Hello,

We sell grounds and garden equipment online to sports clubs, schools and owners of large gardens. We want a robotic lawn mower that finds its way by satellite, with no boundary wire. Plan for 20,000 a year.

It should mow for 3.5 hours on a charge, on 18 V and a mean draw of 36 W. We need a cut at least 200 mm wide, a height that can be set from a phone between 25 and 50 mm, a speed of at least 0.6 m/s and a climb of 40 %. It stays out in sun and rain, so IP44.

It must meet EN 50636-2-107. It has to notice a bump from any side, being lifted and being tipped, and it needs a stop button on top. Allow for a 300 N knock on the front, a 200 N slap on the button and a 270 N pull on the carrying handle.

It docks in our existing station, which leads it in with a magnetic loop signal. Two sprung plates there, 25 mm tall, need live faces 94 mm apart over the outside, centred 210 mm above the ground and about 85 mm behind the mower's front. They give 21 V and 7 A. Position corrections come by 868 MHz radio or the cellular network.

It travels by parcel: at most 800 x 620 x 360 mm and 15.5 kg, with no battery pack over 100 Wh. It must pass the carrier's drop test in its carton. Most returns in this trade are cracked covers and worn blades, so both must be replaceable without opening anything sealed.

The maker has the usual shops and suppliers of the trade: machining, sheet metal, casting, forging, plastics and rubber, wire and tube work, welding, heat treatment, painting and plating, electronics assembly, and catalogue parts.

Regards

## Design

### What slopes, knocks and parcels ask

At the 15.5 kg limit the mower weighs 152 N. On 40 % the slope pulls 56 N and rolling takes about 11 N, so the wheels must push 67 N. A charge must give 36 W x 3.5 h = 126 Wh. To the buyer's loads I add four of my own: 300 N at one front wheel dropping off a kerb, a 225 N jolt on a drive wheel, 100 N at the edge of the cutter's guard when it grounds on a root, and 20 g on the batteries in the carton.

### One disc, with blades that give way

A rigid steel bar of 200 x 40 x 3 mm weighs 0.19 kg and holds about 19 J at 2,300 rpm, all of it behind one hit. Five small blades on loose pivots weigh under 3 g each, hold under 1 J each and fold back from a stone. Two 200 mm discs side by side would widen the cut, but in a 620 mm body their tips come within about 105 mm of its sides, and they need a second motor from the same 36 W.

So there is one disc with a 240 mm blade circle, on the centreline 185 mm ahead of the axle. Its tips stay 160 mm inside the body's sides. A 60 W brushless motor drives it directly at 0.2 N m rated. Under it a dished aluminium skid plate, 166 mm across, turns freely on its own bearing, so the grass under it rubs less on the disc. 100 N at its rim bends the motor's 8 mm steel shaft to 100 x 83 / 50.3 = 165 MPa above the hub. How the shaft's cross hole and the plate's single ball bearing stand that tilt is to be tested.

The motor's bridge brakes the disc, but not when power or control fails, and the disc would then run on. So the main board must get a relay that the controller's pulses hold; it isn't in the model yet. When they or the supply stop, its contacts are to fall shut and join the motor's three windings through 0.68 ohms each. This brake needs no supply. At 2,300 rpm the motor makes about 14 V between its leads. With an estimated 0.15 ohms in each winding itself, the brake starts near the motor's peak torque of 0.5 N m and fades with the speed. The disc with its blades has about 0.0011 kg m2, so by calculation it is down to a twentieth of its speed in under 2 s.

### Wheels that steer by their speed

A steered front axle needs a third motor and a linkage. With 339 mm between axles and 40 degrees of lock it still turns in a 400 mm radius. Two driven rear wheels and two casters turn on the spot.

Each wheel is 252 mm over its lugs and needs 67 N x 0.126 m / 2 = 4.2 N m. A 42 mm planetary gearmotor, 60:1, gives 5 N m rated and 10 at peak. At 51 rpm the mower does 0.67 m/s. The packs and main board lie near the axle to load the drive wheels.

The tread's middle overhangs the outer bearing by 50 mm. A 225 N jolt, about five times the wheel's share of the weight, bends the shaft to about 96 MPa at its weakest section, the flatted 10 mm seat, 36.5 mm from the load. It puts roughly 850 N on that 6801 bearing, close to its static rating of about 1 kN. This is the drive's tightest spot: jolts on a finished drive must show that the balls leave no dents, or the plate needs a larger bearing.

The caster stems are 10 mm stainless rod. The wheel's middle lies 38 mm beside the vertical leg, so 300 N gives 11.4 N m and 116 MPa.

### A body that feels every side

A rigid hull with a sprung front bumper misses knocks on its sides and tail, and needs separate lift switches. I put the drives, packs and main electronics into a sealed chassis and float the body over it on four posts. A coil spring in each post bends any way, and a plunger lets the body rise 10 mm. Hall sensors inside the chassis read magnets through the wall, so these sensors need no opening in it.

Four hollow pins of the chassis stand in holes in the body's deck and end the float after about 8 mm. If one rear pin takes the whole 300 N knock at 50 mm height, its root sees about 19 MPa. The ball sockets must not let go when someone lifts the mower by its body. The chassis then pulls about 104 N, or 52 N each if two posts take it all. I estimate that a socket holds 130 N dry and 80 N wet.

### Raising the cut without tilting it

A hinged arm 200 mm long would tilt 3.6 degrees at 12.5 mm from its middle, and a 200 mm disc would then cut 12 mm higher on one side. So the motor sits in a carrier that slides on an 8 mm rod, while a second rod only stops it turning. An M8 x 1.25 screw moves it 2 mm/s and locks itself. The rod stands 28 mm from the screw and the bushes' middles are 20 mm apart, so the slide would jam only at a friction of 20 / (2 x 28) = 0.36. Polymer bushes stay well below that. Moulded shoulders end the travel at 20 and 60 mm of cut.

### Keeping water out

The chassis halves squeeze a 5 mm foam cord into a 3.4 mm groove under 16 screws. A rubber bellows closes the moving cutter, O-rings and lip seals close the wheel drives, and a membrane vent evens the pressure.

### Current, signals and cables

One 180 Wh pack breaks the parcel limit, so there are two of 18 V and 5 Ah, 90 Wh each. The run uses 70 % of them. Bronze strips on the nose take the charge, and two coils at the front pick up the loop signal. The satellite receiver sits high under the plastic top on an aluminium ground plane, with the radio and cellular antennas behind it.

Seventeen plugs meet on the main board. The cutter's cable has a loop for its 40 mm of travel. One harness leaves the chassis through a sealed plug, with a loop for the floating body.

The stop button slides on a long stem and trips after 2 mm. At 8 mm its four feet land on the chassis, where 200 N makes about 1 MPa.

### Making 20,000 a year

This volume pays for moulds, so most shapes are injection moulded. Visible skins are ASA, which stands the sun, with 2.8 mm walls. The chassis is glass-filled polypropylene with 3.5 mm walls, and the hot or loaded parts round the motors are glass-filled nylon. They get draft and fairly even walls. Bumpers and tyres are TPE.

Blades are stamped, hardened and ground. Blade screws and the height screw are headed and rolled, wheel hubs sintered, the disc's hub turned. Motors, bearings, seals, magnets, packs and radio modules are bought.

### Building and repairing it

Switch, vent and handle go into the lower chassis, then the finished cutting unit from above and its disc from below. Wheel drives enter from the sides and casters from beneath. Packs, board holder and cord follow, then the upper chassis with its posts. The body, complete with covers and lights, is plugged in and pressed onto the posts.

For repair the body pulls off and unplugs with the chassis still shut. Its covers unscrew from below. Each blade hangs on one slotted screw.

### Check against the brief

- Parcel of at most 800 x 620 x 360 mm and 15.5 kg: not shown yet. The bare mower, about 720 x 561 x 320 mm and 13.8 kg, leaves 40, 29 and 20 mm on each side and 1.7 kg for carton and padding, which are still to be designed.
- Cut: met, 240 mm wide against 200, and 20 to 60 mm high against 25 to 50; setting it by phone is to be tested. Speed: met, 0.67 m/s against 0.6.
- 40 % climb: met for torque, 4.2 N m against 5. Grip on wet grass is to be tested.
- 3.5 hours: met on energy at 36 W, 126 of 180 Wh. The draw itself is to be tested.
- 18 V and packs under 100 Wh: met, 90 Wh each.
- Handle, 270 N: about 25 MPa in each arm and 475 N on each screw by calculation. The screws' hold is to be tested.
- 300 N knock: 19 MPa at a pin; the body's skin is to be tested. 200 N slap: about 1 MPa at the feet; the chassis roof under them is to be tested.
- Station: met for place, faces 94 mm apart, centred 211 mm up against 210 and about 83 mm behind the front against 85. Its 7 A is within the 14 A of each strip's receptacle and the two 5 A poles behind it; the strips' heating is to be tested. Docking and satellite, radio and cellular reception are to be tested.
- Covers and blades replaceable without opening the chassis: met.
- Stop button on top: met. Bump, tip and a lift by the body: sensors are there for each, and their response is to be tested. Lift by the handle: missed until the mower tilts.
- IP44, EN 50636-2-107, the disc's time to standstill and the carton drop: to be tested, the second and third only once the handle's sensor and the brake's relay are in.

Some weak spots remain, and all must be cured before release. The model still lacks these cures, as it lacks the brake's relay. The handle is on the chassis, so carrying by it is sensed only as tilt, and the need to notice every lift is missed. It needs a sensor of its own that stops the disc as soon as someone pulls on it. To be worked out is a grip that gives enough under a hand to be read through the chassis wall, yet bears 270 N and stays still on rough ground. The cutting unit does not ride up over humps, and at the lowest cut the skid plate runs only about 11 mm above the ground. Even at the brief's 25 mm it has only about 16 mm, so a carrier that yields upward is to be worked out. The post sockets lose grip when wet, and a jerk that doubles their 52 N then pulls them off, so a safe lift by the wet body is missed. A separate tie, undone at each repair, must then hold the chassis to the body, yet stay slack over the body's whole float and its 10 mm lift, or the bump and lift sensors go blind. To be worked out is where it grips: it has to carry the doubled 208 N, and a hand must reach it with the covers on. The deck's free edge can be reached through the hatch but is too soft, for I estimate that half of that load bends it by some 20 mm.

design.py (build123d, millimetres) builds the pieces and their assembly, and ends with product, the parts list, where each made piece names the folder of its shop programs. Its other words: bodies: what moves as one, the first standing still; joins: how the copies of a body hold; joints: a tree, each at 0 in the pose drawn; stops: copies that meet at the end of a range; loops: pins that close a linkage; couples: gears, screws, belts and cables; rolls: how it runs on the floor; springs: their two ends; cables: drawn only; order: each copy with the way it comes from, and how far; show: about six seconds of the product at work; along: threaded on before the wire is fixed; slings: cloth or cord fast to two bodies; yearly: how many are made in a year; spec: the ratings, loads, sizes and flows of such a product; drives: what moves each axis; tools: tool points with their payload. Part 1 of 4:

FILE: design.py
"""Robotic lawn mower with satellite guidance.

Pieces are drawn in the mower's own frame: X forward, Y left, Z up, origin on the ground under the rear axle.
FACING turns that frame into the shop's, where the mower faces -y.
"""

import math
from functools import cache

from build123d import *
from build123d.topology.shape_core import SkipClean


FACING = Rot(0, 0, -90)
SIDES = (1, -1)  # left, right

# ---------------------------------------------------------------- axes
AXLE_Z, WHEEL_Y = 126, 234  # drive wheels: height of the axle, and the middle of each tread
SWIVEL_X, SWIVEL_Y, TRAIL, CASTER_R = 369, 166, 30, 46
CUT_X, CUT_Z, CUT_TRAVEL, CUT_D = 185, 40, 20, 240  # the blades stand at 40 mm and go 20 up and down
POSTS = [(335, 104, 156), (335, -104, 156), (-75, 125, 212), (-75, -125, 212)]  # the pads that the body's posts stand on
BODY_LIFT, BODY_FLOAT = 10, 8
FLOAT_PINS, FLOAT_PIN_D, FLOAT_HOLE = [(x, side * 112) for x in (240, 20) for side in SIDES], 19, 36.4  # pins of the chassis stand through the body's deck, and end its float
GEAR_RATIO, HEIGHT_PITCH = 60, 1.25

# ---------------------------------------------------------------- screws in plastic
BIG_PILOT, BIG_CLEAR, BIG_BOSS = 3.3, 4.6, 8.8  # for 4.2 mm screws
SMALL_PILOT, SMALL_CLEAR, SMALL_BOSS = 2.3, 3.2, 6.2  # for 2.9 mm screws
M4_CLEAR, BOARD_T = 4.5, 1.6
PRESS, GLUE = 0.04, 0.05  # the radial interference of a moulded seat, and the gap round a glued magnet
SMALL_MAGNET, BIG_MAGNET, STALK_D = (8, 3), (10, 8), 13.2  # a magnet that a sensor reads is glued in with its south pole toward that sensor


# ---------------------------------------------------------------- features that many pieces share
def lean(degrees):
    return math.tan(math.radians(degrees))


def revolved(*profile):
    """A solid of revolution about Z from (radius, height) corners."""
    return Solid.revolve(Face(Wire.make_polygon([(r, 0, z) for r, z in profile])), 360, Axis.Z)


def cone(root, tip, d, draft=1):
    """A round boss or core pin along Z, d across at its tip."""
    return revolved((0, root), (d / 2 + abs(tip - root) * lean(draft), root), (d / 2, tip), (0, tip))


def rounded(corners):
    """A face in XY from corners (x, y) or (x, y, radius)."""
    face = Face(Wire.make_polygon([c[:2] for c in corners]))
    for c in corners:
        if len(c) > 2:
            face = face.fillet_2d(c[2], [face.vertices().sort_by_distance((*c[:2], 0))[0]])
    return face if face.normal_at().Z > 0 else -face


def turned(*profile):
    """A solid of revolution about Z from corners (radius, height) or (radius, height, radius of that corner)."""
    return Solid.revolve(Plane.XZ * rounded(profile), 360, Axis.Z)


def oblong(length, width, radius):
    return rounded([(sx * length / 2, sy * width / 2, radius) for sx, sy in ((1, 1), (-1, 1), (-1, -1), (1, -1))])


def both_sides(half):
    """Corners or places on the left, and their mirror images."""
    return [*half, *((p[0], -p[1], *p[2:]) for p in half[::-1])]


def grown(face, by):
    face = Face(face.outer_wire().offset_2d(by)) if by else face
    return face if face.normal_at().Z > 0 else -face


def prism(face, root, tip, draft=0):
    """A face of XY drawn from root to tip along Z; with draft it narrows on the way."""
    way = Vector(0, 0, abs(tip - root))
    solid = Solid.extrude_taper(face, way, draft) if draft else Solid.extrude(face, way)
    return Pos(0, 0, root) * (solid if tip > root else solid.mirror(Plane.XY))


def sideways(profile, y0, y1):
    """An outline of (x, z) corners drawn along Y."""
    return Solid.extrude(Face(Wire.make_polygon([(x, y0, z) for x, z in profile])), (0, y1 - y0, 0))


def circle_of(radius, count, start=0):
    return [(radius * math.cos(a), radius * math.sin(a)) for k in range(count) for a in [math.radians(start + 360 * k / count)]]


def turn(*profile, mode=Mode.ADD):
    add(revolved(*profile), mode=mode)


def boss(root, tip, d, draft=1):
    add(cone(root, tip, d, draft))


def core(root, tip, d, draft=0):
    add(cone(root, tip, d, draft), mode=Mode.SUBTRACT)


def pilot(mouth, tip, d):
    """A cored hole for a thread-forming screw, with its lead-in."""
    way = math.copysign(0.5, tip - mouth)
    turn((0, mouth - way), (d / 2 + 1, mouth - way), (d / 2, mouth + way), (d / 2, tip), (0, tip), mode=Mode.SUBTRACT)


def slot(mouth, floor, length, width):
    """A cored slot along X, with its sizes at its floor."""
    ends = [Pos(0, 0, z) * oblong(length + more, width + more, (width + more) / 2 - 0.1).outer_wire() for z, more in ((mouth, 2 * abs(mouth - floor) * lean(0.6)), (floor, 0))]
    add(Solid.make_loft(ends, ruled=True), mode=Mode.SUBTRACT)


def pad(face, root, tip, draft=1):
    add(prism(face, root, tip, draft))


def pocket(face, root, tip, draft=1):
    add(prism(face, root, tip, draft), mode=Mode.SUBTRACT)


def rib_set(runs, root, tip, thick=1.8):
    """Drafted ribs, each between two places and thick at its root."""
    ends = [(Vector(a), Vector(b)) for a, b in runs]
    return [Plane((a + b) / 2, x_dir=b - a, z_dir=(0, 0, 1)) * prism(Face.make_rect((b - a).length, thick), root, tip, 0.6) for a, b in ends]


def ribs(runs, root, tip, thick=1.8):
    add(rib_set(runs, root, tip, thick))


def inside_corners(solid):
    """The edges at which two faces meet in a sharp inside corner."""
    seen, corners = {}, []
    for face in solid.faces():
        for edge in face.edges():
            normal = face.normal_at(edge @ 0.5)
            if edge in seen and normal.get_angle(seen[edge]) > 30 and normal.cross(seen[edge]).dot(edge % 0.5) < 0:
                corners.append(edge)
            seen[edge] = normal
    return corners


def blend(builder, radius, where=lambda middle: True):
    """Rounds the sharp inside corners of what is built so far, or those whose middle lies where it says."""
    fillet([edge for edge in inside_corners(builder.part) if where(edge @ 0.5)], radius)


def rooted(features, wall, radius):
    """Ribs or bosses that stand on the plane wall, with their roots and the corners between them rounded. Their feet end just inside that wall."""
    ground = lambda depth, size: wall * prism(Face.make_rect(size, size), -depth, -size)
    whole = ground(radius / 30, 1200).fuse(*features).solid()
    return whole.fillet(radius, inside_corners(whole)).cut(ground(radius / 60, 1400)).solids()


def level(z):
    return lambda middle: abs(middle.Z - z) < 0.01


def domed(solid, radius, end=-1):
    """A solid with the edges of its top face rounded, or with end = 0 those of its bottom face."""
    return solid.solid().fillet(radius, solid.faces().filter_by(lambda face: abs(face.normal_at().Z) > 0.9).sort_by(Axis.Z)[end].edges())


# ---------------------------------------------------------------- skins
# A skin is lofted through character lines that run round the left half of the mower, from its nose to its tail.
# A table gives them rib by rib: (blend, point on each line from the rim inward). blend is the length over which the
# lines turn at that rib, or SMOOTH. None stands for a point midway between its neighbours on the rib.
SMOOTH = None
BAND_DEGREES = 16
DECK_Z, DECK_SLOPE = 246, 0.165  # the body's deck under the covers is a plane that falls to the front


def deck_z(x):
    return DECK_Z - DECK_SLOPE * x


def deck(x, y):
    return (x, y, deck_z(x))


SHELL_WALL, RIM_LAND = 2.8, 0.9  # the arch's bevel stays within the wall
SHELL_BLENDS = (0, 1.5, 1.5, 7, 7, 10, 9, 1, SHELL_WALL, SHELL_WALL, 0), (0, 1.5, 1.5, 7, 7, 10, 9, 4, SHELL_WALL, SHELL_WALL, 0)  # outside, inside
# lines:   rim, bevel top, flare, sill and fender edge, sill root and fender crest, shoulder, brow, cover seam, rebate, ledge, deck
SHELL_RIBS = [
    # nose
    (SMOOTH, (527.3, 22, 58), (527, 22, 63), None, (521, 22, 98), (514, 22, 106), (512, 22, 138), (497, 22, 215), (373, 17, 226), (371, 17, 222), (362, 17, 222), deck(350, 16)),
    (5, (526.3, 38, 58), (526, 38, 63), None, (520, 38, 98), (513, 36, 106), (511, 36, 138), (496, 35, 215), (373, 32, 226), (371, 32, 222), (362, 32, 222), deck(350, 32)),
    (7, (524.3, 52, 58), (524, 52, 63), None, (518, 52, 98), (511, 50, 106), (507, 47, 140), (499, 48, 167), (373, 40, 225), (371, 40, 221), (362, 42, 221), deck(350, 46)),
    (6, (518.3, 80, 58), (518, 80, 63), None, (512, 80, 99), (505, 78, 107), (501, 76, 142), (494, 75, 167), (373, 55, 226), (371, 56, 222), (362, 60, 222), deck(350, 66)),
    (6, (510.3, 108, 58), (510, 108, 63), None, (504, 109, 100), (497, 101, 108), (494, 97, 143), (488, 95, 166), (433, 84, 200), (431, 86, 196), (424, 93, 196), deck(410, 101)),
    # headlight slot
    (3, (506.3, 117, 58), (506, 117, 63), None, (500, 118, 109), (493, 111, 118), (491, 106, 144), (489, 104, 154), (478, 101, 165), (474, 101, 161), (461, 103, 161), deck(422, 108)),
    (4, (501.3, 128, 58), (501, 128, 63), None, (495, 129, 119), (488, 123, 128), (486, 116, 145), (485, 113, 154), (476, 111, 153), (469, 112, 153), (438, 114, 153), deck(422, 116)),
    (1, (495.3, 141, 58), (495, 141, 63), None, (489, 141, 119), (482, 136, 128), (480, 131, 145), (478, 129, 154), (470, 126, 153), (463, 125, 153), (434, 124, 153), deck(418, 123)),
    (SMOOTH, (475.3, 187, 57), (475, 187, 62), None, (469, 185, 121), (462, 180, 130), (459, 178, 146), (457, 176, 154), (449, 172, 153), (443, 168, 153), (417, 154, 153), deck(403, 146)),
    (22, (441.2, 238.2, 56), (441, 238, 61), None, (436, 233, 122), (430, 226, 131), (427, 223, 147), (424, 220, 154), (418, 214, 153), (413, 209, 153), (398, 193, 153), deck(386, 182)),
    # front corner and sill
    (6, (413, 250.3, 56), (413, 250, 61), None, (413, 241, 122), (409, 234, 131), (404, 231, 150), (402, 229, 158), (399, 226, 164), (396, 222, 164), (389, 210, 164), deck(376, 191)),
    (6, (396, 254.3, 55), (396, 254, 60), None, (398, 249, 104), (390, 242, 112), (378, 238, 153), None, (374, 230, 168), (373, 226, 168), (369, 215, 168), deck(360, 196)),
    (1, (328, 267.3, 55), (328, 267, 61), None, (352, 258, 105), (352, 247, 110), (348, 241, 160), None, (350, 233, 174), (349, 229, 174), (347, 218, 174), deck(342, 199)),
    (1, (304, 274.3, 55), (304, 274, 63), None, (338, 261, 107), (330, 249, 111), (326, 242, 167), None, (328, 235, 181), (328, 231, 181), (326, 220, 181), deck(323, 201)),
    (12, (240, 278.3, 54), (240, 278, 62), (245, 275, 88), (255, 271, 109), (243, 249, 115), (252, 244, 190), None, (258, 237, 202), (259, 233, 202), (262, 222, 202), deck(268, 203)),
    # waist
    (14, (180, 280.3, 53), (180, 280, 61), (186, 277, 90), (198, 273, 109), (184, 224, 116), (205, 211, 233), None, (213, 204, 242), (215, 200, 242), (220, 191, 242), deck(232, 178)),
    # fender
    (14, (118, 280.3, 51), (124, 280, 61), (146, 277, 92), (168, 273, 120), (168, 220, 124), (168, 204, 252), None, (167, 198, 262), (168, 195.5, 257.5), (170, 184, 257.5), deck(176, 166)),
    (SMOOTH, (62, 280.3, 124), (71, 280, 130), (94, 277, 152), (115, 268, 204), (150, 213, 198), (146, 203, 260), None, (145, 196.5, 268), (145, 194, 263.5), (146, 183, 263.5), deck(148, 164)),
    (10, (38, 280.3, 160), (47, 280, 166), (62, 277, 190), (77, 262, 243), (129, 210, 268), (124, 202, 270), None, (123, 195.5, 273), (123, 193, 268), (122, 181, 268), deck(122, 163)),
    (20, (12, 280.3, 197), (19, 280, 207), (28, 277, 229), (42, 255, 279), (70, 215, 304), (66, 204, 279), None, (66, 194.5, 277), (66, 191.5, 274), (66, 181, 274), deck(66, 163)),
    (SMOOTH, (-42, 280.3, 204), (-41, 280, 215), (-38, 277, 237), (-25, 255, 292), (-5, 215, 316), (-5, 204, 281), None, (-5, 194, 279), (-5, 190, 279), (-5, 181, 279), deck(-5, 164)),
    (12, (-108, 280.3, 208), (-103, 280, 218), (-96, 277, 239), (-78, 255, 288), (-62, 215, 314), (-66, 204, 281), None, (-66, 193, 279), (-66, 189, 279), (-66, 180, 279), deck(-66, 164)),
    (5, (-127.3, 279.3, 208), (-127, 279, 214), (-120, 275, 239), (-102, 253, 283), (-86, 215, 305), (-88, 203, 280), None, (-88, 192, 278), (-87, 188, 278), (-85, 179, 278), deck(-82, 163)),
    # tail
    (4, (-141.3, 214, 208), (-141, 213, 214), (-136, 210, 238), (-126, 204, 264), (-116, 200, 274), (-113, 195, 276), None, (-110, 187, 277), (-108, 183, 277), (-105, 175, 277), deck(-99, 160)),
    (4, (-164.3, 206.2, 100), (-164, 206, 106), (-161, 202, 142), (-150, 191, 240), (-138, 188, 266), (-133, 183, 272), None, (-128, 178, 275), (-126, 175, 275), (-121, 168, 275), deck(-113, 155)),
    (SMOOTH, (-182.3, 170, 100), (-182, 170, 106), (-180, 167, 142), (-172, 164, 236), (-162, 160, 262), (-156, 157, 269), None, (-149, 153, 273), (-146, 151, 273), (-138, 146, 273), deck(-127, 138)),
    (SMOOTH, (-185.3, 60, 100), (-185, 60, 106), (-183, 60, 142), (-178, 60, 236), (-171, 60, 262), (-167, 60, 269), None, (-161, 60, 273), (-157, 60, 273), (-150, 60, 273), deck(-141, 60)),
]

TOP_WALL = 2.8
TOP_BLENDS = (0, 3, 40, 2, 2, 2, 2, 3, 3, 2, 30, 0)
# lines:   edge, bevel top, wing, outer lip of the sensor's trough, its floor (2; behind the sensor, its hood), its inner lip, hump foot, hump belt, hump edge, crown (2)
TOP_RIBS = [
    (SMOOTH, (492, 22, 165), (484, 22, 179), (425, 22, 207), (368, 22, 227), (358, 22, 229), (348, 22, 231), (338, 22, 233), (321, 22, 236), (302, 22, 271), (273, 22, 297), (255, 17, 301), (236, 10, 304)),
    (8, (490, 50, 165), (482, 48, 179), (424, 48, 207), (368, 44, 227), (358, 44, 229), (348, 44, 231), (338, 44, 233), (323, 40, 236), (302, 40, 271), (273, 34, 297), (252, 25, 301), (228, 12, 305)),
    (5, (480, 100, 164), (472, 97, 179), (420, 88, 208), (370, 70, 227), (361, 67, 229), (352, 64, 231), (343, 61, 233), (334, 55, 235), (300, 53, 272), (271, 46, 297), (246, 31, 302), (220, 14, 306)),
    (6, (454, 168, 164), (446, 163, 179), (400, 134, 212), (358, 96, 230), (353, 90, 231), (348, 85, 232), (340, 79, 235), (327, 67, 240), (288, 62, 274), (262, 54, 297), (238, 36, 303), (210, 16, 307)),
    (14, (418, 216, 163), (408, 206, 181), (372, 172, 212), (332, 132, 232), (328, 124, 231), (316, 99, 235), (311, 94, 246), (304, 82, 249), (268, 69, 279), (246, 59, 300), (224, 39, 305), (198, 17, 309)),
    (SMOOTH, (360, 232, 173), (352, 221, 193), (326, 194, 222), (284, 170, 238), (282, 161, 236), (277, 111, 239), (275, 107, 257), (271, 97, 259), (244, 78, 285), (226, 64, 303), (206, 42, 307), (184, 18, 310)),
    (6, (258, 237, 205), (256, 222, 220), (252, 198, 240), (238, 169, 250), (237, 162, 243), (234, 122, 244), (233, 118, 266), (231, 109, 268), (215, 88, 290), (204, 70, 306), (186, 45, 310), (168, 19, 312)),
    (2, (213, 204, 245), (210, 192, 254), (204, 181, 259), (188, 169, 260), (188, 166, 249), (191, 131, 248), (191, 127, 272), (191, 118, 274), (188, 95, 294), (183, 74, 308), (168, 47, 312), (152, 20, 314)),
    (2, (190, 199, 255), (187, 189, 264), (183, 178, 265), (180, 166, 264.5), (181, 160, 272.5), (184, 133, 276), (184, 126, 276), (183, 119, 276), (176, 98, 296), (170, 77, 309), (156, 49, 313), (142, 20, 315)),
    (SMOOTH, (150, 195, 269), (150, 186, 272.5), (150, 174, 272.5), (150, 165, 272), (150, 158, 277.5), (150, 141, 278), (150, 133, 279), (149, 124, 279), (144, 99, 301), (140, 83, 312), (130, 52, 316), (120, 21, 317)),
    (SMOOTH, (66, 193, 280), (66, 185, 282), (66, 174, 283), (66, 163, 283), (66, 154, 283), (66, 143, 283), (66, 135, 284), (66, 126, 284), (66, 103, 308), (64, 91, 316), (62, 56, 320), (60, 22, 321)),
    (SMOOTH, (-20, 193, 282.5), (-20, 185, 284), (-20, 174, 284), (-20, 163, 284), (-20, 154, 284), (-20, 143, 285), (-20, 135, 285), (-20, 126, 285), (-20, 106, 309), (-20, 96, 315), (-18, 58, 319), (-16, 22, 320)),
    (SMOOTH, (-108, 190, 281.5), (-105, 182, 282), (-102, 172, 282), (-100, 162, 282), (-98, 153, 283), (-96, 143, 283), (-95, 135, 283), (-94, 126, 283), (-88, 106, 303), (-84, 96, 309), (-70, 58, 314), (-58, 21, 316)),
    (SMOOTH, (-148, 154, 276), (-143, 150, 278), (-141, 146, 278), (-139, 141, 279), (-137, 136, 280), (-136, 131, 280), (-135, 126, 280), (-134, 120, 281), (-126, 102, 296), (-119, 92, 302), (-98, 54, 309), (-78, 18, 313)),
    (SMOOTH, (-160, 60, 276), (-157, 59, 278), (-155, 58, 280), (-153, 57, 281), (-151, 56, 283), (-149, 55, 285), (-147, 54, 287), (-145, 53, 289), (-138, 50, 296), (-130, 46, 302), (-110, 30, 307), (-88, 12, 312)),
]


def spread(table):
    """The table as a net of points, net[line][rib]."""
    full = [[Vector(p) if p else (Vector(rib[k]) + Vector(rib[k + 2])) / 2 for k, p in enumerate(rib[1:])] for rib in table]
    return [list(line) for line in zip(*full)]


def under(net, depth):
    """The net that lies depth beneath the given one; at a crease it keeps that depth from the facets on both sides."""
    deep = []
    for j, line in enumerate(net):
        deep.append([])
        for i, p in enumerate(line):
            along = [p - line[i - 1] if i else Vector(0, 1, 0), line[i + 1] - p if i + 1 < len(line) else Vector(0, -1, 0)]
            across = [net[b][i] - net[a][i] for a, b in ((j - 1, j), (j, j + 1)) if a >= 0 and b < len(net)]
            normals = [(n.X, n.Y, n.Z) for a in along for b in across for n in [a.cross(b).normalized()]]
            step = [sum(n[k] for n in normals) / len(normals) for k in range(3)]
            for _ in range(4):
                short = [1 - sum(a * b for a, b in zip(n, step)) for n in normals]
                step = [step[k] + sum(s * n[k] for s, n in zip(short, normals)) / len(normals) for k in range(3)]
            deep[-1].append(p - Vector(*step) * depth)
    return deep


def toward(p, q, reach, most):
    return p + (q - p) * min(reach / (q - p).length, most)


def bands(before, line, after, blend, most):
    """The lines that take a crease round its blend in narrow ruled bands"""
    turn = sorted((p - a).get_angle(b - p) for a, p, b in zip(before, line, after))[-2]
    count = min(math.ceil(turn / BAND_DEGREES), most, math.ceil(blend / 1.5))
    legs = [(toward(p, a, blend, 0.45), p, toward(p, b, blend, 0.45)) for a, p, b in zip(before, line, after)]
    shares = [(k / count, (k + 1) / count) for k in range(count)]
    return [[a * (1 - s) * (1 - t) + p * (s + t - 2 * s * t) + b * s * t for a, p, b in legs] for s, t in shares]


def blended(net, blends, most):
    """A net with the creases along its lines blended."""
    return [net[0], *(band for k in range(1, len(net) - 1) for band in bands(*net[k - 1:k + 2], blends[k], most)), net[-1]]


def rounded_ribs(net, table):
    """The net with its ribs blended, and the places of the smooth ribs in its lines."""
    columns, smooth = [list(c) for c in zip(*net)], set()
    ends = [[Vector(p.X, 0.4 * p.Y, p.Z) for p in columns[k]] for k in (0, -1)]
    out = [ends[0]]
    for before, column, after, rib in zip([ends[0], *columns], columns, [*columns[1:], ends[1]], table):
        if rib[0] is SMOOTH:
            smooth.add(len(out))
        out += [column] if rib[0] is SMOOTH else bands(before, column, after, rib[0], 4)
    return [list(line) for line in zip(*out, ends[1])], smooth


def half_line(points, smooth):
    """The edges of one line: an arc round each smooth rib, straight elsewhere."""
    edges, last = [], points[0]
    for k in range(1, len(points)):
        if k in smooth:
            end = (points[k] + points[k + 1]) / 2 if k + 1 in smooth else points[k + 1]
            edges.append(Edge.make_bezier(last, points[k], end))
            last = end
        elif k - 1 not in smooth:
            edges.append(Edge.make_line(last, points[k]))
            last = points[k]
    return edges


def across(p):
    return Vector(p.X, -p.Y, p.Z)


def full_line(points, smooth, closed=True):
    """A line of the left half, joined to its mirror image over the nose and, if closed, the tail."""
    last = len(points) - 1
    right = half_line([across(p) for p in points[::-1]], {last - k for k in smooth})
    tail = [Edge.make_line(points[-1], across(points[-1]))] if closed else []
    return Wire([*right, Edge.make_line(across(points[0]), points[0]), *half_line(points, smooth), *tail])


def skin_lines(table, blends, wall, land=None, inside_bands=2):
    """The lines of a skin's outside and inside, each from the rim inward and with its own blends. With land, the rim is bevelled down to it."""
    net = spread(table)
    inner = under(net, wall)
    if land:
        net[0] = under(net, wall - land)[0]
        inner[-1] = [Vector(p.X, p.Y, deck_z(p.X) - wall) for p in inner[-1]]
    both, smooth = rounded_ribs(net + inner, table)
    return blended(both[:len(net)], blends[0], 4), blended(both[len(net):], blends[1], inside_bands), smooth


def into_deck(lines, depth):
    """A skin's lines with one more band, which takes its slope into the plane that lies depth under the deck."""
    *slope, crease = lines
    reach = SHELL_WALL / 2
    runs = [Vector(b.X - a.X, b.Y - a.Y).normalized() for a, b in zip([across(crease[0]), *crease], [*crease[1:], across(crease[-1])])]
    flat = [Vector(deck(p.X - run.Y * reach, p.Y + run.X * reach)) - Vector(0, 0, depth) for p, run in zip(crease, runs)]
    return [*slope, [toward(p, q, reach, 0.4) for p, q in zip(crease, slope[-1])], flat]


@cache
def shell_skin():
    outside, inside, smooth = skin_lines(SHELL_RIBS, SHELL_BLENDS, SHELL_WALL, RIM_LAND, inside_bands=3)
    return Solid.make_loft([full_line(line, smooth) for line in into_deck(outside, 0)[::-1] + into_deck(inside, SHELL_WALL)], ruled=True)


@cache
def top_skin():
    """Cover, panel and hatch as one wall, closed along its crown."""
    outside, inside, smooth = skin_lines(TOP_RIBS, (TOP_BLENDS, TOP_BLENDS), TOP_WALL)
    crown = []
    for side in (outside, inside):
        for end in (0, -1):
            p = toward(side[-1][end], side[-2][end], 6, 0.4)
            side[-1][end] = Vector(p.X, side[-1][end].Y, p.Z)
        crown += [Face.make_surface_from_curves(edge, edge.mirror(Plane.XZ)) for edge in half_line(side[-1], smooth)]
    wall = Shell.make_loft([full_line(line, smooth) for line in outside[::-1] + inside], ruled=True)
    return Solid(Shell([*wall.faces(), *crown]))


# ---------------------------------------------------------------- the floating body
SEAM_GAP = 0.6
SEAM_X = 127  # where cover and panel meet across the deck
PANEL_FRONT = [(286, 54, 12), (218, 82, 300), (SEAM_X, 101, 10), (SEAM_X, 260), (-159, 260)]
NOSE_NOTCH = [(520, 104), (478, 104, 3), (433, 85, 120), (370.8, 56, 7)]
DECK_WINDOW = [(305, 82, 70), (-131, 82, 25)]  # the chassis' tower stands through it
COVER_SCREWS = both_sides([(388, 128, 197), (298, 183, 216), (156, 146, 262)])  # on cups that rise from the deck
PANEL_SCREWS = both_sides([(96, 146, 267), (-24, 148, 270), (-116, 104, 281)])
SOCKET_Z, SOCKET_D = 54, 17  # a socket's seat, above its post's pad
# A bump sensor lies inboard of each post. A magnet hangs aside of it by more than the float, so its field rises one way and falls the other:
# the rear pair reads how far each side moves along, the front pair how far the nose moves across
BUMP_OFFSET, BUMP_ASIDE = 35, 13
BUMP_MAGNETS = both_sides([(POSTS[0][0], POSTS[0][1] - BUMP_OFFSET - BUMP_ASIDE, 159), (POSTS[2][0] - BUMP_ASIDE, POSTS[2][1] - BUMP_OFFSET, 209)])
CABLE_CLIP_AT, LEAD_HOLE = (322, 0, 196), (342, 0, 10)  # the harness' grip on the deck, and the charging leads' way through it
STOP_X, STOP_SIZE = -85, (44, 66, 10)
HATCH_X, HATCH_SIZE = 14, (112, 112, 10)
HINGE_X, HINGE_Z, HINGE_D, HINGE_LENGTH = 62, 312, 3, 126
KEEPERS, KEEPER_Z, HATCH_RESTS = both_sides([(HINGE_X + 4.3, 61.5)]), HINGE_Z - HINGE_D / 2 - 0.1, (-26, 42)
HATCH_MAGNET_AT = (-22, 22, 274)  # on a stalk, over a sensor of the keypad board: the drives stand while the hatch is open
CATCH_AT, CATCH_GAP = (-34, -34, 311), 0.8  # a pair of magnets keeps the hatch shut with about 6 N
BADGE_WIDTH, BADGE_Z, BADGE_DEPTH, BADGE_CORNER = 48, 140, 1.2, 5
LID_LINE = [(252, 20, 6), (192, 30, 8)]  # the shallow field on the panel's nose
LIGHT_LEDGE, LIGHT_FLOOR, LIGHT_TOP, LIGHT_WALL = 153, 152.3, 162, 1.5
LIGHT_PLAN = [(476, 116, 4), (451, 167, 120), (419, 205, 4), (407, 191, 2), (430, 156, 90), (449, 116, 2)]
LIGHT_ROOM_CORNER, LENS_BOSS_Z = 1.2, LIGHT_TOP + 3.6  # the least radius in the plan of the lens's room, and the top of its screw bosses
LIGHT_SEATS = [Pos(440, side * 160.5) * Rot(0, 0, 90 + side * 33) for side in SIDES]  # the middle of each lamp board, which lies along its lens; -Y looks out
LAMP_HOLES, LIGHT_BOARD, LAMP_PLUG, LAMP_Z = [(-22, 0), (22, 0)], (56, 12), 2.8, 154  # the board stands on two pads, clear of the wet
LIGHT_DRAINS, LIGHT_DRAIN_D = [(0, 0), (-14, 17), (14, 17)], 6  # under the board and behind the lens
LENS_FIELD, LENS_STEP = [(33.2, 163), (33, 161), (2, 159.5), (-7, 155), (-45, 155), (-45.5, 163)], 0.3  # set back in the lens's face: (along, height)
SENSOR_SEATS = [Pos(186, side * 152, 260) * Rot(0, 90, 0) for side in SIDES]  # of the ultrasonic sensors; Z looks forward
SENSOR_D, SENSOR_HOLE, SENSOR_FACE, SENSOR_BACK, SENSOR_SOCKET_D = 14, 18, 7, -10, 6
SENSOR_WALL = Plane((0, 0, 0.1), z_dir=(-0.28, 0.1, 1))  # the trough's end, which the left bezel lies on
CONTACT_AT = Pos(451, 0, 214.5) * Rot(0, 5, 0)  # the contact holders follow the nose's top
CONTACT_LENGTH, CONTACT_Y, CONTACT_SLOT = 72, 46.5, (34, 3)
STRIP_T, STRIP_W, STRIP_LENGTH = 0.5, 3.5, 56
STRIP_X, STRIP_Z, STRIP_LEG, STRIP_BEND = -2.5, -3.25, 5.5, 1
STRIP_KEY, STRIP_KEY_AT = 1.4, 3.7  # a hole in each leg, this far behind the face, which the holder's plastic fills
STRIP_TAB, STRIP_TAB_LEG, STRIP_TAPER = (2.8, 7), 21, 1  # the front leg goes on through the nose and ends in a tab 2.8 x 0.5 to DIN 46244
TAB_X = STRIP_X + (STRIP_LENGTH - STRIP_T) / 2
NOSE_SIDE = [(-37, 38.85, 34.4), (-12, 38.2, 34.6), (37, 37.9, 34.55)]  # where the holder's back lies on it: x, and y at 6 below and 5 above the holder's middle
NOSE_INSIDE = {-1: (34, 0.43), 1: (33.2, 0.53)}  # the wall's inside at the rear and the front barb: y, and its lean
BUMPER_FOOT, BUMPER_GAP, BUMPER_THIN, BUMPER_THICK, STUD_D = 56, 0.3, 2.6, 5, 5
FRONT_STUDS = [(0, 80), (90, 80), (-90, 80), (185, 88), (-185, 88)]  # (y, z)
REAR_STUDS = [(75 * k, 122) for k in range(-2, 3)]
TAB_SLOT, TAB_Z, TAB_HEIGHT = (352, 387), 81, 6  # a tab at each end of the front bumper


def met(solid, start, way):
    """Where a ray meets a solid, nearest first: (point, normal)."""
    return sorted(solid.find_intersection_points(Axis(start, way)), key=lambda hit: (hit[0] - Vector(start)).dot(Vector(way)))


def left_and_right(solid):
    return [solid, solid.mirror(Plane.XZ)]


def deck_plane(depth=0):
    return Plane((0, 0, DECK_Z - depth), z_dir=(DECK_SLOPE, 0, 1))


def deck_cup(x, y, top, d):
    """A hollow cone that rises from the deck, d across inside at its flat top: its outside and its room."""
    outside, room = (Pos(x, y) * cone(deck_z(x) - 12, top - less, d + 2 * (SHELL_WALL - less), 4) for less in (0, SHELL_WALL))
    if top > deck_z(x - d / 2) + 2 * SHELL_WALL:
        outside = domed(outside, 1.25 * SHELL_WALL)
    return rooted([outside], deck_plane(), SHELL_WALL / 2)[0], domed(room, SHELL_WALL / 2)


def magnet_stalk(foot, top):
    """A tube that is shut at its top and has a big magnet's seat at its foot: its outside and its room."""
    seat, step = BIG_MAGNET[0] / 2 + GLUE, foot + BIG_MAGNET[1]
    room = revolved((0, foot - 1), (seat + 0.09, foot - 1), (seat, step), (4.5, step), (4.5 - (top - step) * lean(0.6), top), (0, top))
    return cone(top + 6, foot, STALK_D, 0.6), room


def magnet_tube(x, y, foot):
    """A stalk that hangs from the deck."""
    outside, room = (Pos(x, y) * solid for solid in magnet_stalk(foot, deck_z(x + 4) - SHELL_WALL - 0.2))
    return rooted([outside], -deck_plane(SHELL_WALL), RIB_ROOT)[0], room


def stud_pins():
    """The holes for the bumpers' studs: those at the front, and those at the tail."""
    return [[Solid.make_cylinder(STUD_D / 2 + 0.1, 140, Plane((x, y, z), z_dir=(way, 0, 0))) for y, z in studs] for studs, x, way in ((FRONT_STUDS, 440, 1), (REAR_STUDS, -165, -1))]


def side_slots():
    """The slots in the left side for the contact holder's arms, the charging strip's tab and the bumper's tab."""
    (rear, front), upright = TAB_SLOT, Rot(90, 0, 0)
    return [CONTACT_AT * Pos(0, 170, -1.25) * upright * prism(oblong(*CONTACT_SLOT, 0.6), -150, 145),
            CONTACT_AT * Pos(TAB_X, 170, STRIP_Z) * upright * prism(oblong(3, STRIP_W + 1, 0.6), -150, 145),
            Pos((rear + front) / 2, 320, TAB_Z) * upright * prism(oblong(front - rear, TAB_HEIGHT + 2, 0.5), 0, 76)]


@cache
def shell_blank():
    """The body shell without the holes that the side cores form."""
    cups = [deck_cup(x, y, z, 11) for x, y, z in [*COVER_SCREWS, *PANEL_SCREWS, CABLE_CLIP_AT]] + [deck_cup(x, y, z + SOCKET_Z + SHELL_WALL, 46) for x, y, z in POSTS]
    cups += [magnet_tube(*place) for place in BUMP_MAGNETS]
    holes = [Pos(x, y) * cone(z - 5, z + 1, BIG_CLEAR, 0) for x, y, z in [*COVER_SCREWS, *PANEL_SCREWS, CABLE_CLIP_AT]]
    holes += [Pos(x, y) * cone(deck_z(x) - 8, deck_z(x) + 5, d, 0) for x, y, d in [LEAD_HOLE, *((*pin, FLOAT_HOLE) for pin in FLOAT_PINS)]]
    holes += [Pos(x, y) * cone(z + SOCKET_Z - 1, z + SOCKET_Z + 4, SOCKET_D, 0) for x, y, z in POSTS]
    holes += [seat * Pos(hole) * cone(LIGHT_FLOOR - 5, LAMP_Z + 1, d, 0) for seat in LIGHT_SEATS for places, d in ((LAMP_HOLES, SMALL_CLEAR), (LIGHT_DRAINS, LIGHT_DRAIN_D)) for hole in places]
    lamp_pads = [seat * Pos(hole) * cone(LIGHT_FLOOR - 0.5, LAMP_Z, 6.6, 3) for seat in LIGHT_SEATS for hole in LAMP_HOLES]
    foot, brow = (Vector(SHELL_RIBS[0][k]) for k in (6, 7))
    face_x = lambda z: foot.X + (brow.X - foot.X) * (z - foot.Z) / (brow.Z - foot.Z) - BADGE_DEPTH
    badge = sideways([(520, BADGE_Z - 1), (face_x(BADGE_Z - 1), BADGE_Z - 1), (face_x(206), 206), (493, 212.5), (487, 214.6), (420, 222.5), (520, 222.5)], -BADGE_WIDTH, BADGE_WIDTH)
    badge &= Plane.YZ * prism(rounded([(side * BADGE_WIDTH / 2, z, BADGE_CORNER) for side, z in ((-1, BADGE_Z), (1, BADGE_Z), (1, 240), (-1, 240))]), 400, 530)
    backing = sideways([(478, 215.2), (488.5, 211.2), (494, 206.3), (499.2, 193), (497.3, 206), (492, 213)], -BADGE_WIDTH / 2 - 2, BADGE_WIDTH / 2 + 2)  # keeps the wall under the badge's field at the brow
    with SkipClean(), BuildPart() as shell:
        add(shell_skin())
        add(left_and_right(prism(grown(rounded(LIGHT_PLAN), 0.3), LIGHT_FLOOR, LIGHT_TOP)), mode=Mode.SUBTRACT)
        add([*(outside for outside, _ in cups), *lamp_pads, backing])
        add([*(room for _, room in cups), *holes, badge, prism(rounded(both_sides(DECK_WINDOW)), 180, 271)], mode=Mode.SUBTRACT)
    return shell.part


def make_body_shell():
    with SkipClean(), BuildPart() as shell:
        add(shell_blank())
        add([*(pin for pins in stud_pins() for pin in pins), *(pin for left in side_slots() for pin in left_and_right(left))], mode=Mode.SUBTRACT)
    return shell.part


def hung(solid, x, y):
    """A boss or rib that hangs from the top skin at x, y: it ends in the middle of that wall."""
    point, normal = met(top_skin(), (x, y, 400), (0, 0, -1))[0]
    return solid.split(Plane(point - normal * TOP_WALL / 2, z_dir=normal), Keep.BOTTOM)


def top_bosses(screws):
    """The screw bosses under the top skin, and their pilot holes."""
    floor = lambda x, y, z: max(z + 11.2, met(top_skin(), (x, y, 400), (0, 0, -1))[1][0].Z - 0.5)
    pilot_hole = lambda z, top: revolved((0, z - 0.5), (BIG_PILOT / 2 + 1, z - 0.5), (BIG_PILOT / 2, z + 0.5), (BIG_PILOT / 2, z + 8.5), (BIG_PILOT / 2 - 0.15, top), (0, top))
    return [hung(Pos(x, y) * cone(z + 30, z, BIG_BOSS - 0.6, 0.6), x, y) for x, y, z in screws], [Pos(x, y) * pilot_hole(z, floor(x, y, z)) for x, y, z in screws]


def panel_plan(gap=0):
    return grown(rounded(both_sides(PANEL_FRONT)), gap)


def sensor_pin():
    return SENSOR_SEATS[0] * cone(SENSOR_BACK - 1, 330, SENSOR_HOLE, 0)


@cache
def cover_blank():
    """The orange cover without the sensors' holes, which side cores form."""
    bosses, pilots = top_bosses(COVER_SCREWS)
    with SkipClean(), BuildPart() as cover:
        add(top_skin())
        add(prism((Pos(260) * Face.make_rect(520, 520)).cut(panel_plan(SEAM_GAP), rounded(both_sides(NOSE_NOTCH))), 150, 330), mode=Mode.INTERSECT)
        add(bosses)
        add(pilots, mode=Mode.SUBTRACT)
    return cover.part


def make_top_cover():
    with SkipClean(), BuildPart() as cover:
        add(cover_blank())
        add(left_and_right(sensor_pin()), mode=Mode.SUBTRACT)
    return cover.part


def hatch_plan(gap=0, ahead=0):
    length, width, radius = HATCH_SIZE
    return Pos(HATCH_X) * rounded(both_sides([(length / 2 + gap + ahead, width / 2 + gap, 2), (-length / 2 - gap, width / 2 + gap, radius + gap)]))


def hatch_rest(x):
    """A ledge that reaches in under the hatch's edge, and its root in the panel."""
    edge = HATCH_SIZE[1] / 2
    point, normal = met(top_skin(), (x, edge - 2, 400), (0, 0, -1))[1]
    rib = Pos(x, edge + 0.5) * prism(Face.make_rect(2.6, 9), point.Z + 4, point.Z - 10, 0.6)
    return rib.split(Plane(point + normal * 0.05, z_dir=normal)), hung(rib, x, edge + 2)


def catch_seat(mouth, way):
    """The seat of a catch magnet, which goes in along way."""
    return Pos(CATCH_AT[:2]) * cone(mouth - way, mouth + way * SMALL_MAGNET[1], SMALL_MAGNET[0] + 2 * GLUE, 0)


def catch_lug():
    """The panel's half of the catch: a cup on an arm that reaches in under the hatch's rear edge."""
    (x, y, z), edge = CATCH_AT, HATCH_X - HATCH_SIZE[0] / 2 - SEAM_GAP
    top, foot = z - CATCH_GAP, z - CATCH_GAP - SMALL_MAGNET[1] - 1.6
    knee = met(top_skin(), (edge, y, 400), (0, 0, -1))[1][0].Z - 0.3
    arm = sideways([(edge - 5, 320), (edge, 320), (edge, knee), (edge + 2, top), (x, top), (x, foot + 0.4), (edge - 3.5, foot + 0.4)], y - 2, y + 2)
    return Pos(x, y) * cone(top, foot, 11.2) + hung(arm & Pos(x, y) * prism(Face.make_rect(40, 2.8), 321, foot, 0.6), edge - 2, y)


def make_top_panel():
    opening = hatch_plan(SEAM_GAP, 2)
    stop_opening = Pos(STOP_X) * oblong(STOP_SIZE[0] + 2 * BODY_FLOAT + 4, STOP_SIZE[1] + 2 * BODY_FLOAT + 4, 19)
    bosses, pilots = top_bosses(PANEL_SCREWS)
    (x, y), half = KEEPERS[0], HINGE_D / 2 + 0.1  # the hinge rod lies in a slot at each end, over a screwed washer
    block = hung(Pos(HINGE_X + 1.4, y) * prism(Face.make_rect(12.8, 6.8), 325, KEEPER_Z, 0.6), HINGE_X, y)
    seat = sideways([(HINGE_X + side * half, z) for side, z in ((-1, KEEPER_Z - 1), (1, KEEPER_Z - 1), (1, HINGE_Z + half), (-1, HINGE_Z + half))], y - 4, HINGE_LENGTH / 2 + 0.3)
    keeper_pilot = Pos(x, y) * cone(KEEPER_Z - 1, KEEPER_Z + 6.4, SMALL_PILOT, 0)
    rests, roots = zip(*map(hatch_rest, HATCH_RESTS))
    lug = catch_lug()
    with SkipClean(), BuildPart() as panel:
        add(top_skin())
        add([copy for root in roots for copy in left_and_right(root)])
        add(prism(panel_plan().cut(opening, stop_opening), 150, 330), mode=Mode.INTERSECT)
        add([*bosses, lug, *(copy for solid in (block, *rests) for copy in left_and_right(solid))])
        add([*pilots, *left_and_right(seat), *left_and_right(keeper_pilot), catch_seat(CATCH_AT[2] - CATCH_GAP, -1), lid_field()], mode=Mode.SUBTRACT)
    return panel.part


def lid_field():
    point, normal = met(top_skin(), (222, 0, 400), (0, 0, -1))[0]
    return prism(rounded(both_sides(LID_LINE)), 290, 320).split(Plane(point - normal * 1.1, z_dir=normal))


@cache
def hatch_blank():
    edge = HATCH_SIZE[1] / 2
    ear = hung(Pos(HINGE_X - 2, edge - 1.8) * prism(Face.make_rect(12, 3), 325, HINGE_Z - 3.6, 1), HINGE_X - 2, edge - 2)
    x, y, foot = HATCH_MAGNET_AT
    stalk, room = (Pos(x, y) * solid for solid in magnet_stalk(foot, met(top_skin(), (x, y, 400), (0, 0, -1))[1][0].Z - 0.5))
    catch = hung(Pos(CATCH_AT[:2]) * cone(325, CATCH_AT[2], 11), *CATCH_AT[:2])
    with SkipClean(), BuildPart() as hatch:
        add(top_skin())
        add(prism(hatch_plan() - Pos(HATCH_X - HATCH_SIZE[0] / 2) * oblong(24, 40, 8), 300, 330), mode=Mode.INTERSECT)  # with a notch for a finger
        add([*left_and_right(ear), hung(stalk, x, y), catch])
        add([room, catch_seat(CATCH_AT[2], 1)], mode=Mode.SUBTRACT)
    return hatch.part


def hinge_pin():
    return Solid.make_cylinder(HINGE_D / 2 + 0.1, 45, Plane((HINGE_X, HATCH_SIZE[1] / 2 - 5, HINGE_Z), z_dir=(0, 1, 0)))


def make_hatch():
    with SkipClean(), BuildPart() as hatch:
        add(hatch_blank())
        add(left_and_right(hinge_pin()), mode=Mode.SUBTRACT)
    return hatch.part


def make_hinge_rod():
    with BuildPart() as rod:
        Cylinder(HINGE_D / 2, HINGE_LENGTH)
        chamfer(rod.edges().filter_by(GeomType.CIRCLE), 0.3)
    return rod.part


def skirt(low, high, first, last):
    """The shell's skirt between two of its lines, as rulings (foot, head) from one rib to another, with its arcs in short steps."""
    net = spread(SHELL_RIBS)
    lines, smooth = rounded_ribs(net, SHELL_RIBS)
    feet, heads = ([edge.position_at(k / steps, PositionMode.PARAMETER) for edge in half_line(lines[j], smooth) for steps in [1 if edge.geom_type == GeomType.LINE else 8] for k in range(steps)] + [lines[j][-1]] for j in (low, high))
    ends = [0 if i == 0 else len(feet) - 1 if i == -1 else min(range(len(feet)), key=lambda k: (feet[k] - net[low][i]).length) for i in (first, last)]
    rulings = list(zip(feet, heads))[min(ends):max(ends) + 1]
    return rulings if ends[0] < ends[1] else rulings[::-1]


def bumper_tab():
    """Passes through its slot in the skirt, and hooks behind the wall."""
    (rear, front), half = TAB_SLOT, TAB_HEIGHT / 2
    skirt_y = lambda x: met(shell_skin(), (x, 400, TAB_Z), (0, -1, 0))[0][0].Y
    hook, root, tip = skirt_y(rear) - SHELL_WALL - 0.6, (front + 4, skirt_y(front + 4) + 1.4), rear - 10
    plan = rounded([(rear + 1, skirt_y(rear) + 1.2), root, (tip, root[1] + 0.6), (tip, hook - 0.2), (rear + 1, hook)])
    return prism(plan, TAB_Z - 5, TAB_Z + 5) & sideways([(tip - 1, TAB_Z - half), (front + 5, TAB_Z - half - 0.6), (front + 5, TAB_Z + half + 0.6), (tip - 1, TAB_Z + half)], 240, 280)


def bumper(rulings, section, studs, way, tabs=()):
    """A rubber strip that lies on the skirt. section(foot, head) gives its corners as (height, distance from the skirt)."""
    rulings = [(across(foot), across(head)) for foot, head in rulings[::-1]] + rulings
    wires = []
    for (before, _), (foot, head), (after, _) in zip([rulings[0], *rulings], rulings, [*rulings[1:], rulings[-1]]):
        out = ((foot - before).normalized() if foot != before else Vector()) + ((after - foot).normalized() if foot != after else Vector())
        out = Vector(out.Y, -out.X, 0).normalized() * way
        wires.append(Wire.make_polygon([foot + (head - foot) * ((z - foot.Z) / (head.Z - foot.Z)) + out * off for z, off in section(foot, head)]))
    strip, pins = Solid.make_loft(wires, ruled=True), []
    for y, z in studs:
        point, normal = met(strip, (1000 * way, y, z), (-way, 0, 0))[1]
        slant = 1 / abs(normal.X)
        barb = (BUMPER_GAP + SHELL_WALL) * slant + math.sqrt(slant ** 2 - 1) * (STUD_D / 2 + 0.6) + 0.15
        profile = [(0, -4), (STUD_D / 2, -4), (STUD_D / 2, barb), (STUD_D / 2 + 0.6, barb), (STUD_D / 2 - 0.8, barb + 4), (0, barb + 4)]
        pins.append((Plane(point, z_dir=(-way, 0, 0)).location * revolved(*profile)).split(Plane(point - normal, z_dir=normal)))
    with BuildPart() as part:
        add(strip)
        add([*pins, *tabs])
    return part.part


def make_front_bumper():
    def section(foot, head):
        y, top = abs(foot.Y), min(head.Z, 97 + (head.X - 352) / 10) if head.X < 400 else head.Z
        step = min(max(foot.Z + 4 + (y - 106) * 1.2, foot.Z + 4), top - 14)  # the face steps back under a line that climbs toward each corner
        proud = BUMPER_THICK - (BUMPER_THICK - BUMPER_THIN - 0.2) * min(max((y - 150) / 60, 0), 1)
        sunk = proud - 0.4 if y < 106 else BUMPER_THIN
        return [(BUMPER_FOOT, BUMPER_GAP), (BUMPER_FOOT, 2), (foot.Z + 1, sunk), (step, sunk), (step + 5, proud), (top - 5, proud), (top - 1, proud - 1.2), (top - 1, BUMPER_GAP)]
    return bumper(skirt(1, 3, 0, 12), section, FRONT_STUDS, 1, left_and_right(bumper_tab()))


def make_rear_bumper():
    def section(foot, head):
        return [(foot.Z - 5, BUMPER_GAP), (foot.Z - 5, 1.5), (foot.Z, 3), (head.Z - 5, 3), (head.Z - 1, 1.5), (head.Z - 1, BUMPER_GAP)]
    return bumper(skirt(1, 2, -1, 24)[:-4], section, REAR_STUDS, -1)

def make_left_lens():
    plan, board_top, ceiling = rounded(LIGHT_PLAN), LAMP_Z + BOARD_T, LIGHT_TOP - LIGHT_WALL
    field = (LIGHT_SEATS[0] * sideways(LENS_FIELD, -20, -2)) - prism(grown(plan, -LENS_STEP), LIGHT_FLOOR, LIGHT_TOP + 2, 2)
    room = grown(rounded([(x, y, max(r, LIGHT_WALL + LIGHT_ROOM_CORNER)) for x, y, r in LIGHT_PLAN]), -LIGHT_WALL)
    with BuildPart() as lens:
        pad(plan, LIGHT_FLOOR, LIGHT_TOP, 2)
        add(domed(prism(room, LIGHT_FLOOR, ceiling, 2), LIGHT_WALL / 2), mode=Mode.SUBTRACT)
        with Locations(LIGHT_SEATS[0]), Locations(*LAMP_HOLES):  # press the board on its pads
            boss(LIGHT_TOP - 1, board_top, SMALL_BOSS - 0.6)
            boss(LIGHT_TOP - 0.5, LENS_BOSS_Z, SMALL_BOSS - 0.6)
        blend(lens, LIGHT_WALL / 2)
        add(field, mode=Mode.SUBTRACT)
        with Locations(LIGHT_SEATS[0]), Locations(*LAMP_HOLES):
            core(board_top - 1, LIGHT_TOP + 2, SMALL_PILOT - 0.1, 0.8)
        with Locations(LIGHT_SEATS[0] * Pos(0, 11)):  # the lamp's lead comes in low at the back
            add(domed(prism(oblong(7, 6, 1.4), LIGHT_FLOOR - 1, LIGHT_TOP - 2.5, 3), LIGHT_WALL / 2), mode=Mode.SUBTRACT)
    return lens.part


def make_right_lens():
    return mirror(make_left_lens(), Plane.XZ)


def make_left_bezel():
    """The black lining at the end of a sensor's trough, along Z; -X is up. A ring stands round the sensor, and a cheek runs forward along the inner wall."""
    outline, ring = rounded([(10.4, -19), (10.4, 10.4, 1), (-1, 10.4, 3), (-9.4, 5.6, 3), (-12.8, -7, 6), (-13.4, -19, 1)]), SENSOR_HOLE / 2
    with BuildPart() as bezel:
        pad(outline, -6, 15, 0.8)
        split(bisect_by=SENSOR_WALL)
        with BuildSketch(Plane(SENSOR_WALL.origin, x_dir=(0, 1, -0.1), z_dir=(1, 0, 0.28))):
            Polygon((14, 2.4), (-10, 2.4), (-16.6, 14), (-16.6, 24), (14, 24), align=None)
        extrude(amount=20, both=True, mode=Mode.SUBTRACT)
        add(sideways([(-14, 1), (-7, 16), (-14, 16)], -21, -9), mode=Mode.SUBTRACT)
        add((Pos(0.5, -15) * prism(oblong(15, 4, 1), -6, 12, 1)).split(SENSOR_WALL.offset(6), Keep.BOTTOM), mode=Mode.SUBTRACT)  # hollows the cheek
        add(revolved((0, -6), (ring + 0.6, -6), (ring + 0.2, SENSOR_FACE - 1.4), (ring - 0.4, SENSOR_FACE - 0.8), (0, SENSOR_FACE - 0.8)).split(SENSOR_WALL.offset(1)))
        add(cone(5, SENSOR_BACK, SENSOR_HOLE - 0.2, 1).split(SENSOR_WALL.offset(1.2), Keep.BOTTOM))
        barb = revolved((0, SENSOR_BACK), (ring - 0.1, SENSOR_BACK), (ring + 0.5, SENSOR_BACK + 3), (ring + 0.6, 3), (0, 3))  # snaps behind the cover's wall
        add(barb.split(SENSOR_WALL.offset(-TOP_WALL - 0.2), Keep.BOTTOM))
        turn((0, SENSOR_BACK - 1), (SENSOR_D / 2 + 0.1, SENSOR_BACK - 1), (SENSOR_D / 2 - 0.1, SENSOR_FACE - 2), (SENSOR_D / 2 - 1, SENSOR_FACE - 2), (SENSOR_D / 2 - 0.6, SENSOR_FACE), (0, SENSOR_FACE), mode=Mode.SUBTRACT)
    return bezel.part


def make_right_bezel():
    return mirror(make_left_bezel(), Plane.XZ)


def make_ultrasonic_sensor():
    r, socket = SENSOR_D / 2, SENSOR_SOCKET_D / 2
    with BuildPart() as sensor:
        turn((0, SENSOR_BACK - 4), (socket, SENSOR_BACK - 4), (socket, SENSOR_BACK), (r, SENSOR_BACK), (r, SENSOR_FACE - 2), (r - 1.2, SENSOR_FACE - 2), (r - 1.6, SENSOR_FACE - 0.6), (0, SENSOR_FACE - 0.6))
    return sensor.part


SENSOR_LEAD = (0, -12, SENSOR_BACK - 4)


def make_sensor_plug():
    """Goes over the sensor's socket; its lead leaves along -Y."""
    with BuildPart() as plug:
        boss(SENSOR_BACK, SENSOR_BACK - 7, 9, 0)
        add(Solid.make_cylinder(2.4, -SENSOR_LEAD[1], Plane(SENSOR_LEAD, z_dir=(0, 1, 0))))
        core(SENSOR_BACK, SENSOR_BACK - 4.2, SENSOR_SOCKET_D - 0.06)
    return plug.part


def notch(width, length, waist):
    """An opening right through a contact holder, with these sizes at the height where the mould's halves meet in it."""
    for end, draft in ((5, 3), (-6, 1)):
        more = 2 * abs(end - waist) * lean(draft)
        add(Solid.make_loft([Pos(0, 0, z) * Face.make_rect(width + m, length + m).outer_wire() for z, m in ((waist, 0), (end, more))], ruled=True), mode=Mode.SUBTRACT)


def make_left_contact_holder():
    """A bar that lies on the nose's side, moulded round its strip; two arms snap through the slot there, and their barbs lie on the wall's inside."""
    half, reach, arm, arm_foot, arm_top = CONTACT_LENGTH / 2, CONTACT_SLOT[0] / 2 - 0.15, 1.1, -2.6, 0.1
    nose = Solid.make_loft([Wire.make_polygon([(x, 20, -6), (x, low, -6), (x, high, 5), (x, 20, 5)]) for x, low, high in NOSE_SIDE], ruled=True)
    with BuildPart() as holder:
        pad(rounded([(-half, 33), (half, 33), (half, 37), (half - 8, CONTACT_Y + 0.2, 2), (-half + 3, CONTACT_Y + 0.2, 2), (-half, 42)]), -5, 4.5, 1)
        add(nose, mode=Mode.SUBTRACT)
        with BuildSketch(Plane.YZ):
            Polygon((38, 5), (CONTACT_Y + 1, 1.2), (CONTACT_Y + 1, 5), align=None)
        extrude(amount=half + 1, both=True, mode=Mode.SUBTRACT)
        for side, (inside, slant) in NOSE_INSIDE.items():
            stem = [(reach - arm, 42), (reach, 42), (reach, 31), (reach - 0.3, 29), (reach - arm, 29)]
            barb = [(reach - 0.8, 36), (reach + 0.6, 36), (reach + 0.6, 32.6), (reach - 0.3, 29), (reach - 0.8, 29)]
            with Locations((side * (reach - arm / 2 + 0.1), 35)):
                notch(arm + 2.1, 12.4, arm_foot)
            pad(rounded([(side * x, y) for x, y in stem]), arm_foot, arm_top, 0)
            add(prism(rounded([(side * x, y) for x, y in barb]), arm_foot, arm_top).split(Plane((0, inside, 0), z_dir=(0, -1, -slant))))
        with Locations((TAB_X, 34)):  # lets the mould close on the tab
            notch(1.7, 8.6, STRIP_Z - STRIP_W / 2)
        with Locations((STRIP_X, 43.6)):
            pocket(oblong(STRIP_LENGTH - 4.4, 2.4, 1), -5, 1)
        for x, length in ((-23.7, 7.6), (0, 27), (21.4, 4)):
            with Locations((x, 40.3)):
                pocket(oblong(length, 1.8, 0.7), -5, 2)
        with Locations((half - 6.5, 40.6), (3 - half, 40.6)):
            core(-6, 2, 2.2, 1)
        add(Pos(0, 0, STRIP_Z) * make_charging_strip(), mode=Mode.SUBTRACT)
    return holder.part


def make_right_contact_holder():
    return mirror(make_left_contact_holder(), Plane.XZ)


@cache
def make_charging_strip():
    """A face with a short leg at the rear and a long one at the front."""
    half, face, (tab_width, tab_length) = STRIP_LENGTH / 2, CONTACT_Y + STRIP_T, STRIP_TAB
    leg = lambda way, length: [(way * (half - STRIP_T), CONTACT_Y, STRIP_BEND), (way * (half - STRIP_T), face - length), (way * half, face - length), (way * half, face, STRIP_BEND + STRIP_T)]
    with BuildPart() as strip:
        pad(Pos(STRIP_X) * rounded(leg(1, STRIP_TAB_LEG) + leg(-1, STRIP_LEG)[::-1]), -STRIP_W / 2, STRIP_W / 2, 0)
        with BuildSketch(Plane.YZ):
            with Locations((face - STRIP_KEY_AT, 0)):
                Circle(STRIP_KEY / 2)
            with Locations((face - STRIP_TAB_LEG, 0)):
                shoulder = rounded([(-1, tab_width / 2), (tab_length, tab_width / 2), (tab_length + STRIP_TAPER, STRIP_W / 2), (tab_length, STRIP_W), (-1, STRIP_W)])
                add([shoulder, Rot(180, 0, 0) * shoulder])
        extrude(amount=STRIP_LENGTH, both=True, mode=Mode.SUBTRACT)
    return strip.part


RECEPTACLE_Y = CONTACT_Y + STRIP_T - STRIP_TAB_LEG + STRIP_TAB[1] - 0.5
RECEPTACLE_LEAD = (TAB_X - 11, RECEPTACLE_Y - 8.5, 0)


def make_receptacle():
    """The push-on end of a charging lead, which leaves it to the rear"""
    with BuildPart() as receptacle:
        with Locations((TAB_X, RECEPTACLE_Y - 5.25)):
            Box(3, 10.5, 4.6)
        add(Solid.make_cylinder(1.9, TAB_X - RECEPTACLE_LEAD[0], Plane(RECEPTACLE_LEAD, z_dir=(1, 0, 0))))
        with Locations((TAB_X, RECEPTACLE_Y)):
            Box(STRIP_T - 0.04, 2 * STRIP_TAB[1] - 0.8, STRIP_TAB[0] - 0.02, mode=Mode.SUBTRACT)
    return receptacle.part


# ---------------------------------------------------------------- the sealed chassis
WALL, HULL = 3, 3.5  # of the small mouldings, and of the chassis
CORNER, RIB_ROOT = 1.8, 0.9  # the radius inside a corner of two walls, and at the root of a rib or boss; outside a corner it is one wall more
SPLIT_Z, SPLIT_SLOPE = 174, 0.12  # the halves meet on a plane that falls to the front
CHASSIS_PLAN = [(428, 72, 30), (368, 132, 30), (150, 132, 40), (72, 160, 40), (-138, 160, 30)]
FLOOR = [(-200, 62), (40, 62), (58, 86), (296, 86), (308, 104), (480, 104)]  # raised over the disc and the casters
FLOOR_BEND = 4  # the radius inside each of its steps
FLANGE, SEAL_D, SEAL_DEPTH, SEAL_OUT = 8, 5, 3.4, 1.9  # SEAL_OUT: the cord's middle, outside the plan
CHASSIS_SCREWS = both_sides([(441, 42), (382, 136), (322, 145), (250, 145), (175, 145), (55, 173), (-72, 173), (-151, 70)])
SCREW_SEAT = 4  # above the split
CHASSIS_PEGS = [(-112, 173), (288, -145)]
ROOF, TOWER_Z = 20, 266  # the upper half's roof above the split, and the top of its tower
TOWER_PLAN = [(258, 70, 52), (-118, 70, 16)]
MOTOR_SEAT_Y, MOTOR_BORE, MOTOR_SCREW = 170, 50, 26  # the face that each wheel motor's plate is screwed to
SWIVEL_LOW, SWIVEL_HIGH, SWIVEL_SKIRT, SWIVEL_R = 113, 137, 105, 16.5  # the ends of a caster's two bearings, and the foot and the radius of their tower
OUTRIGGER = [(318, 136), (SWIVEL_X - 12, SWIVEL_Y + 23, 14), (SWIVEL_X + 18, SWIVEL_Y + 19, 14), (411, 92), (360, 110)]  # a wing of the flange
OUTRIGGER_WEBS = [[(362, 170), (321, 124)], [(366, 158), (351, 121)], [(373, 158), (391, 103)], [(378, 168), (404, 107), (394, 97)]]  # under it, from the tower to the tub's wall
NOSE_RIBS = [((352, 129), (352, 0)), ((389, 107), (352, 70)), ((413, 84), (382, 62)), ((324, 128), (352, 100))]  # carry these on across the floor
WELL_R, WELL_TOP, GUIDE_BASE_Z, GUIDE_SCREW_R = 46, 115, 116.2, 69
PACK_X, PACK_Y, PACK_SIZE = -80, 54, (42, 98, 72)
PACK_PAD = (30, 80, 3)  # of foam, squeezed by a third
HOLDER_LEGS = both_sides([(31, 108), (-122, 86)])  # beside the main board, so that the holder lifts out with it
HOLDER_FOOT_Z, HOLDER_Z, MAIN_BOARD_Z = 77, 149, 157
MAIN_BOARD_X, MAIN_BOARD, MAIN_HOLES = -42, (150, 200), both_sides([(68, 93), (0, 93), (-68, 93)])
MAIN_PROPS = both_sides([(72, 24), (-72, 24), (-16, 46)])  # under the rows of plugs
LOOP_BOARD_AT, LOOP_BOARD, LOOP_HOLES = (398, 0, 115), (30, 120), both_sides([(0, 40)])
KEY_BOARD_AT, KEY_BOARD, KEY_HOLES = (-30, 0, 254.4), (150, 70), both_sides([(68, 28), (0, 28), (-68, 28)])
KEYS = [(30, 0), (8, 16), (8, -16), (-14, 0)]  # on and off, start, park, connect
KEY_LAMPS = [(30, 17), (30, -17), (8, 0)]  # they shine through the keypad's mat
CONSOLE_SCREWS = both_sides([(48, 42), (-38, 42), (-100, 52)])
ANTENNA_AT, ANTENNA_HOLES, PLANE_T = (199, 0, 243), circle_of(36, 3), 1
MODEM_AT, MODEM_HOLES = (88, 0, 253), both_sides([(0, 21)])
AERIALS, AERIAL_HOLES = both_sides([(88, 48, 253)]), [(-26, 0), (26, 0)]
HANDLE_SCREWS = both_sides([(-118, 58)])
SWITCH_AT, VENT_AT, OUTLET_X, OUTLET_D = (-120, 0), (-30, 70), 280, 17
LEAD_FORKS, LEAD_D = both_sides([(262, 98)]), 3.7  # hold the front posts' leads away from the seal while the halves are closed
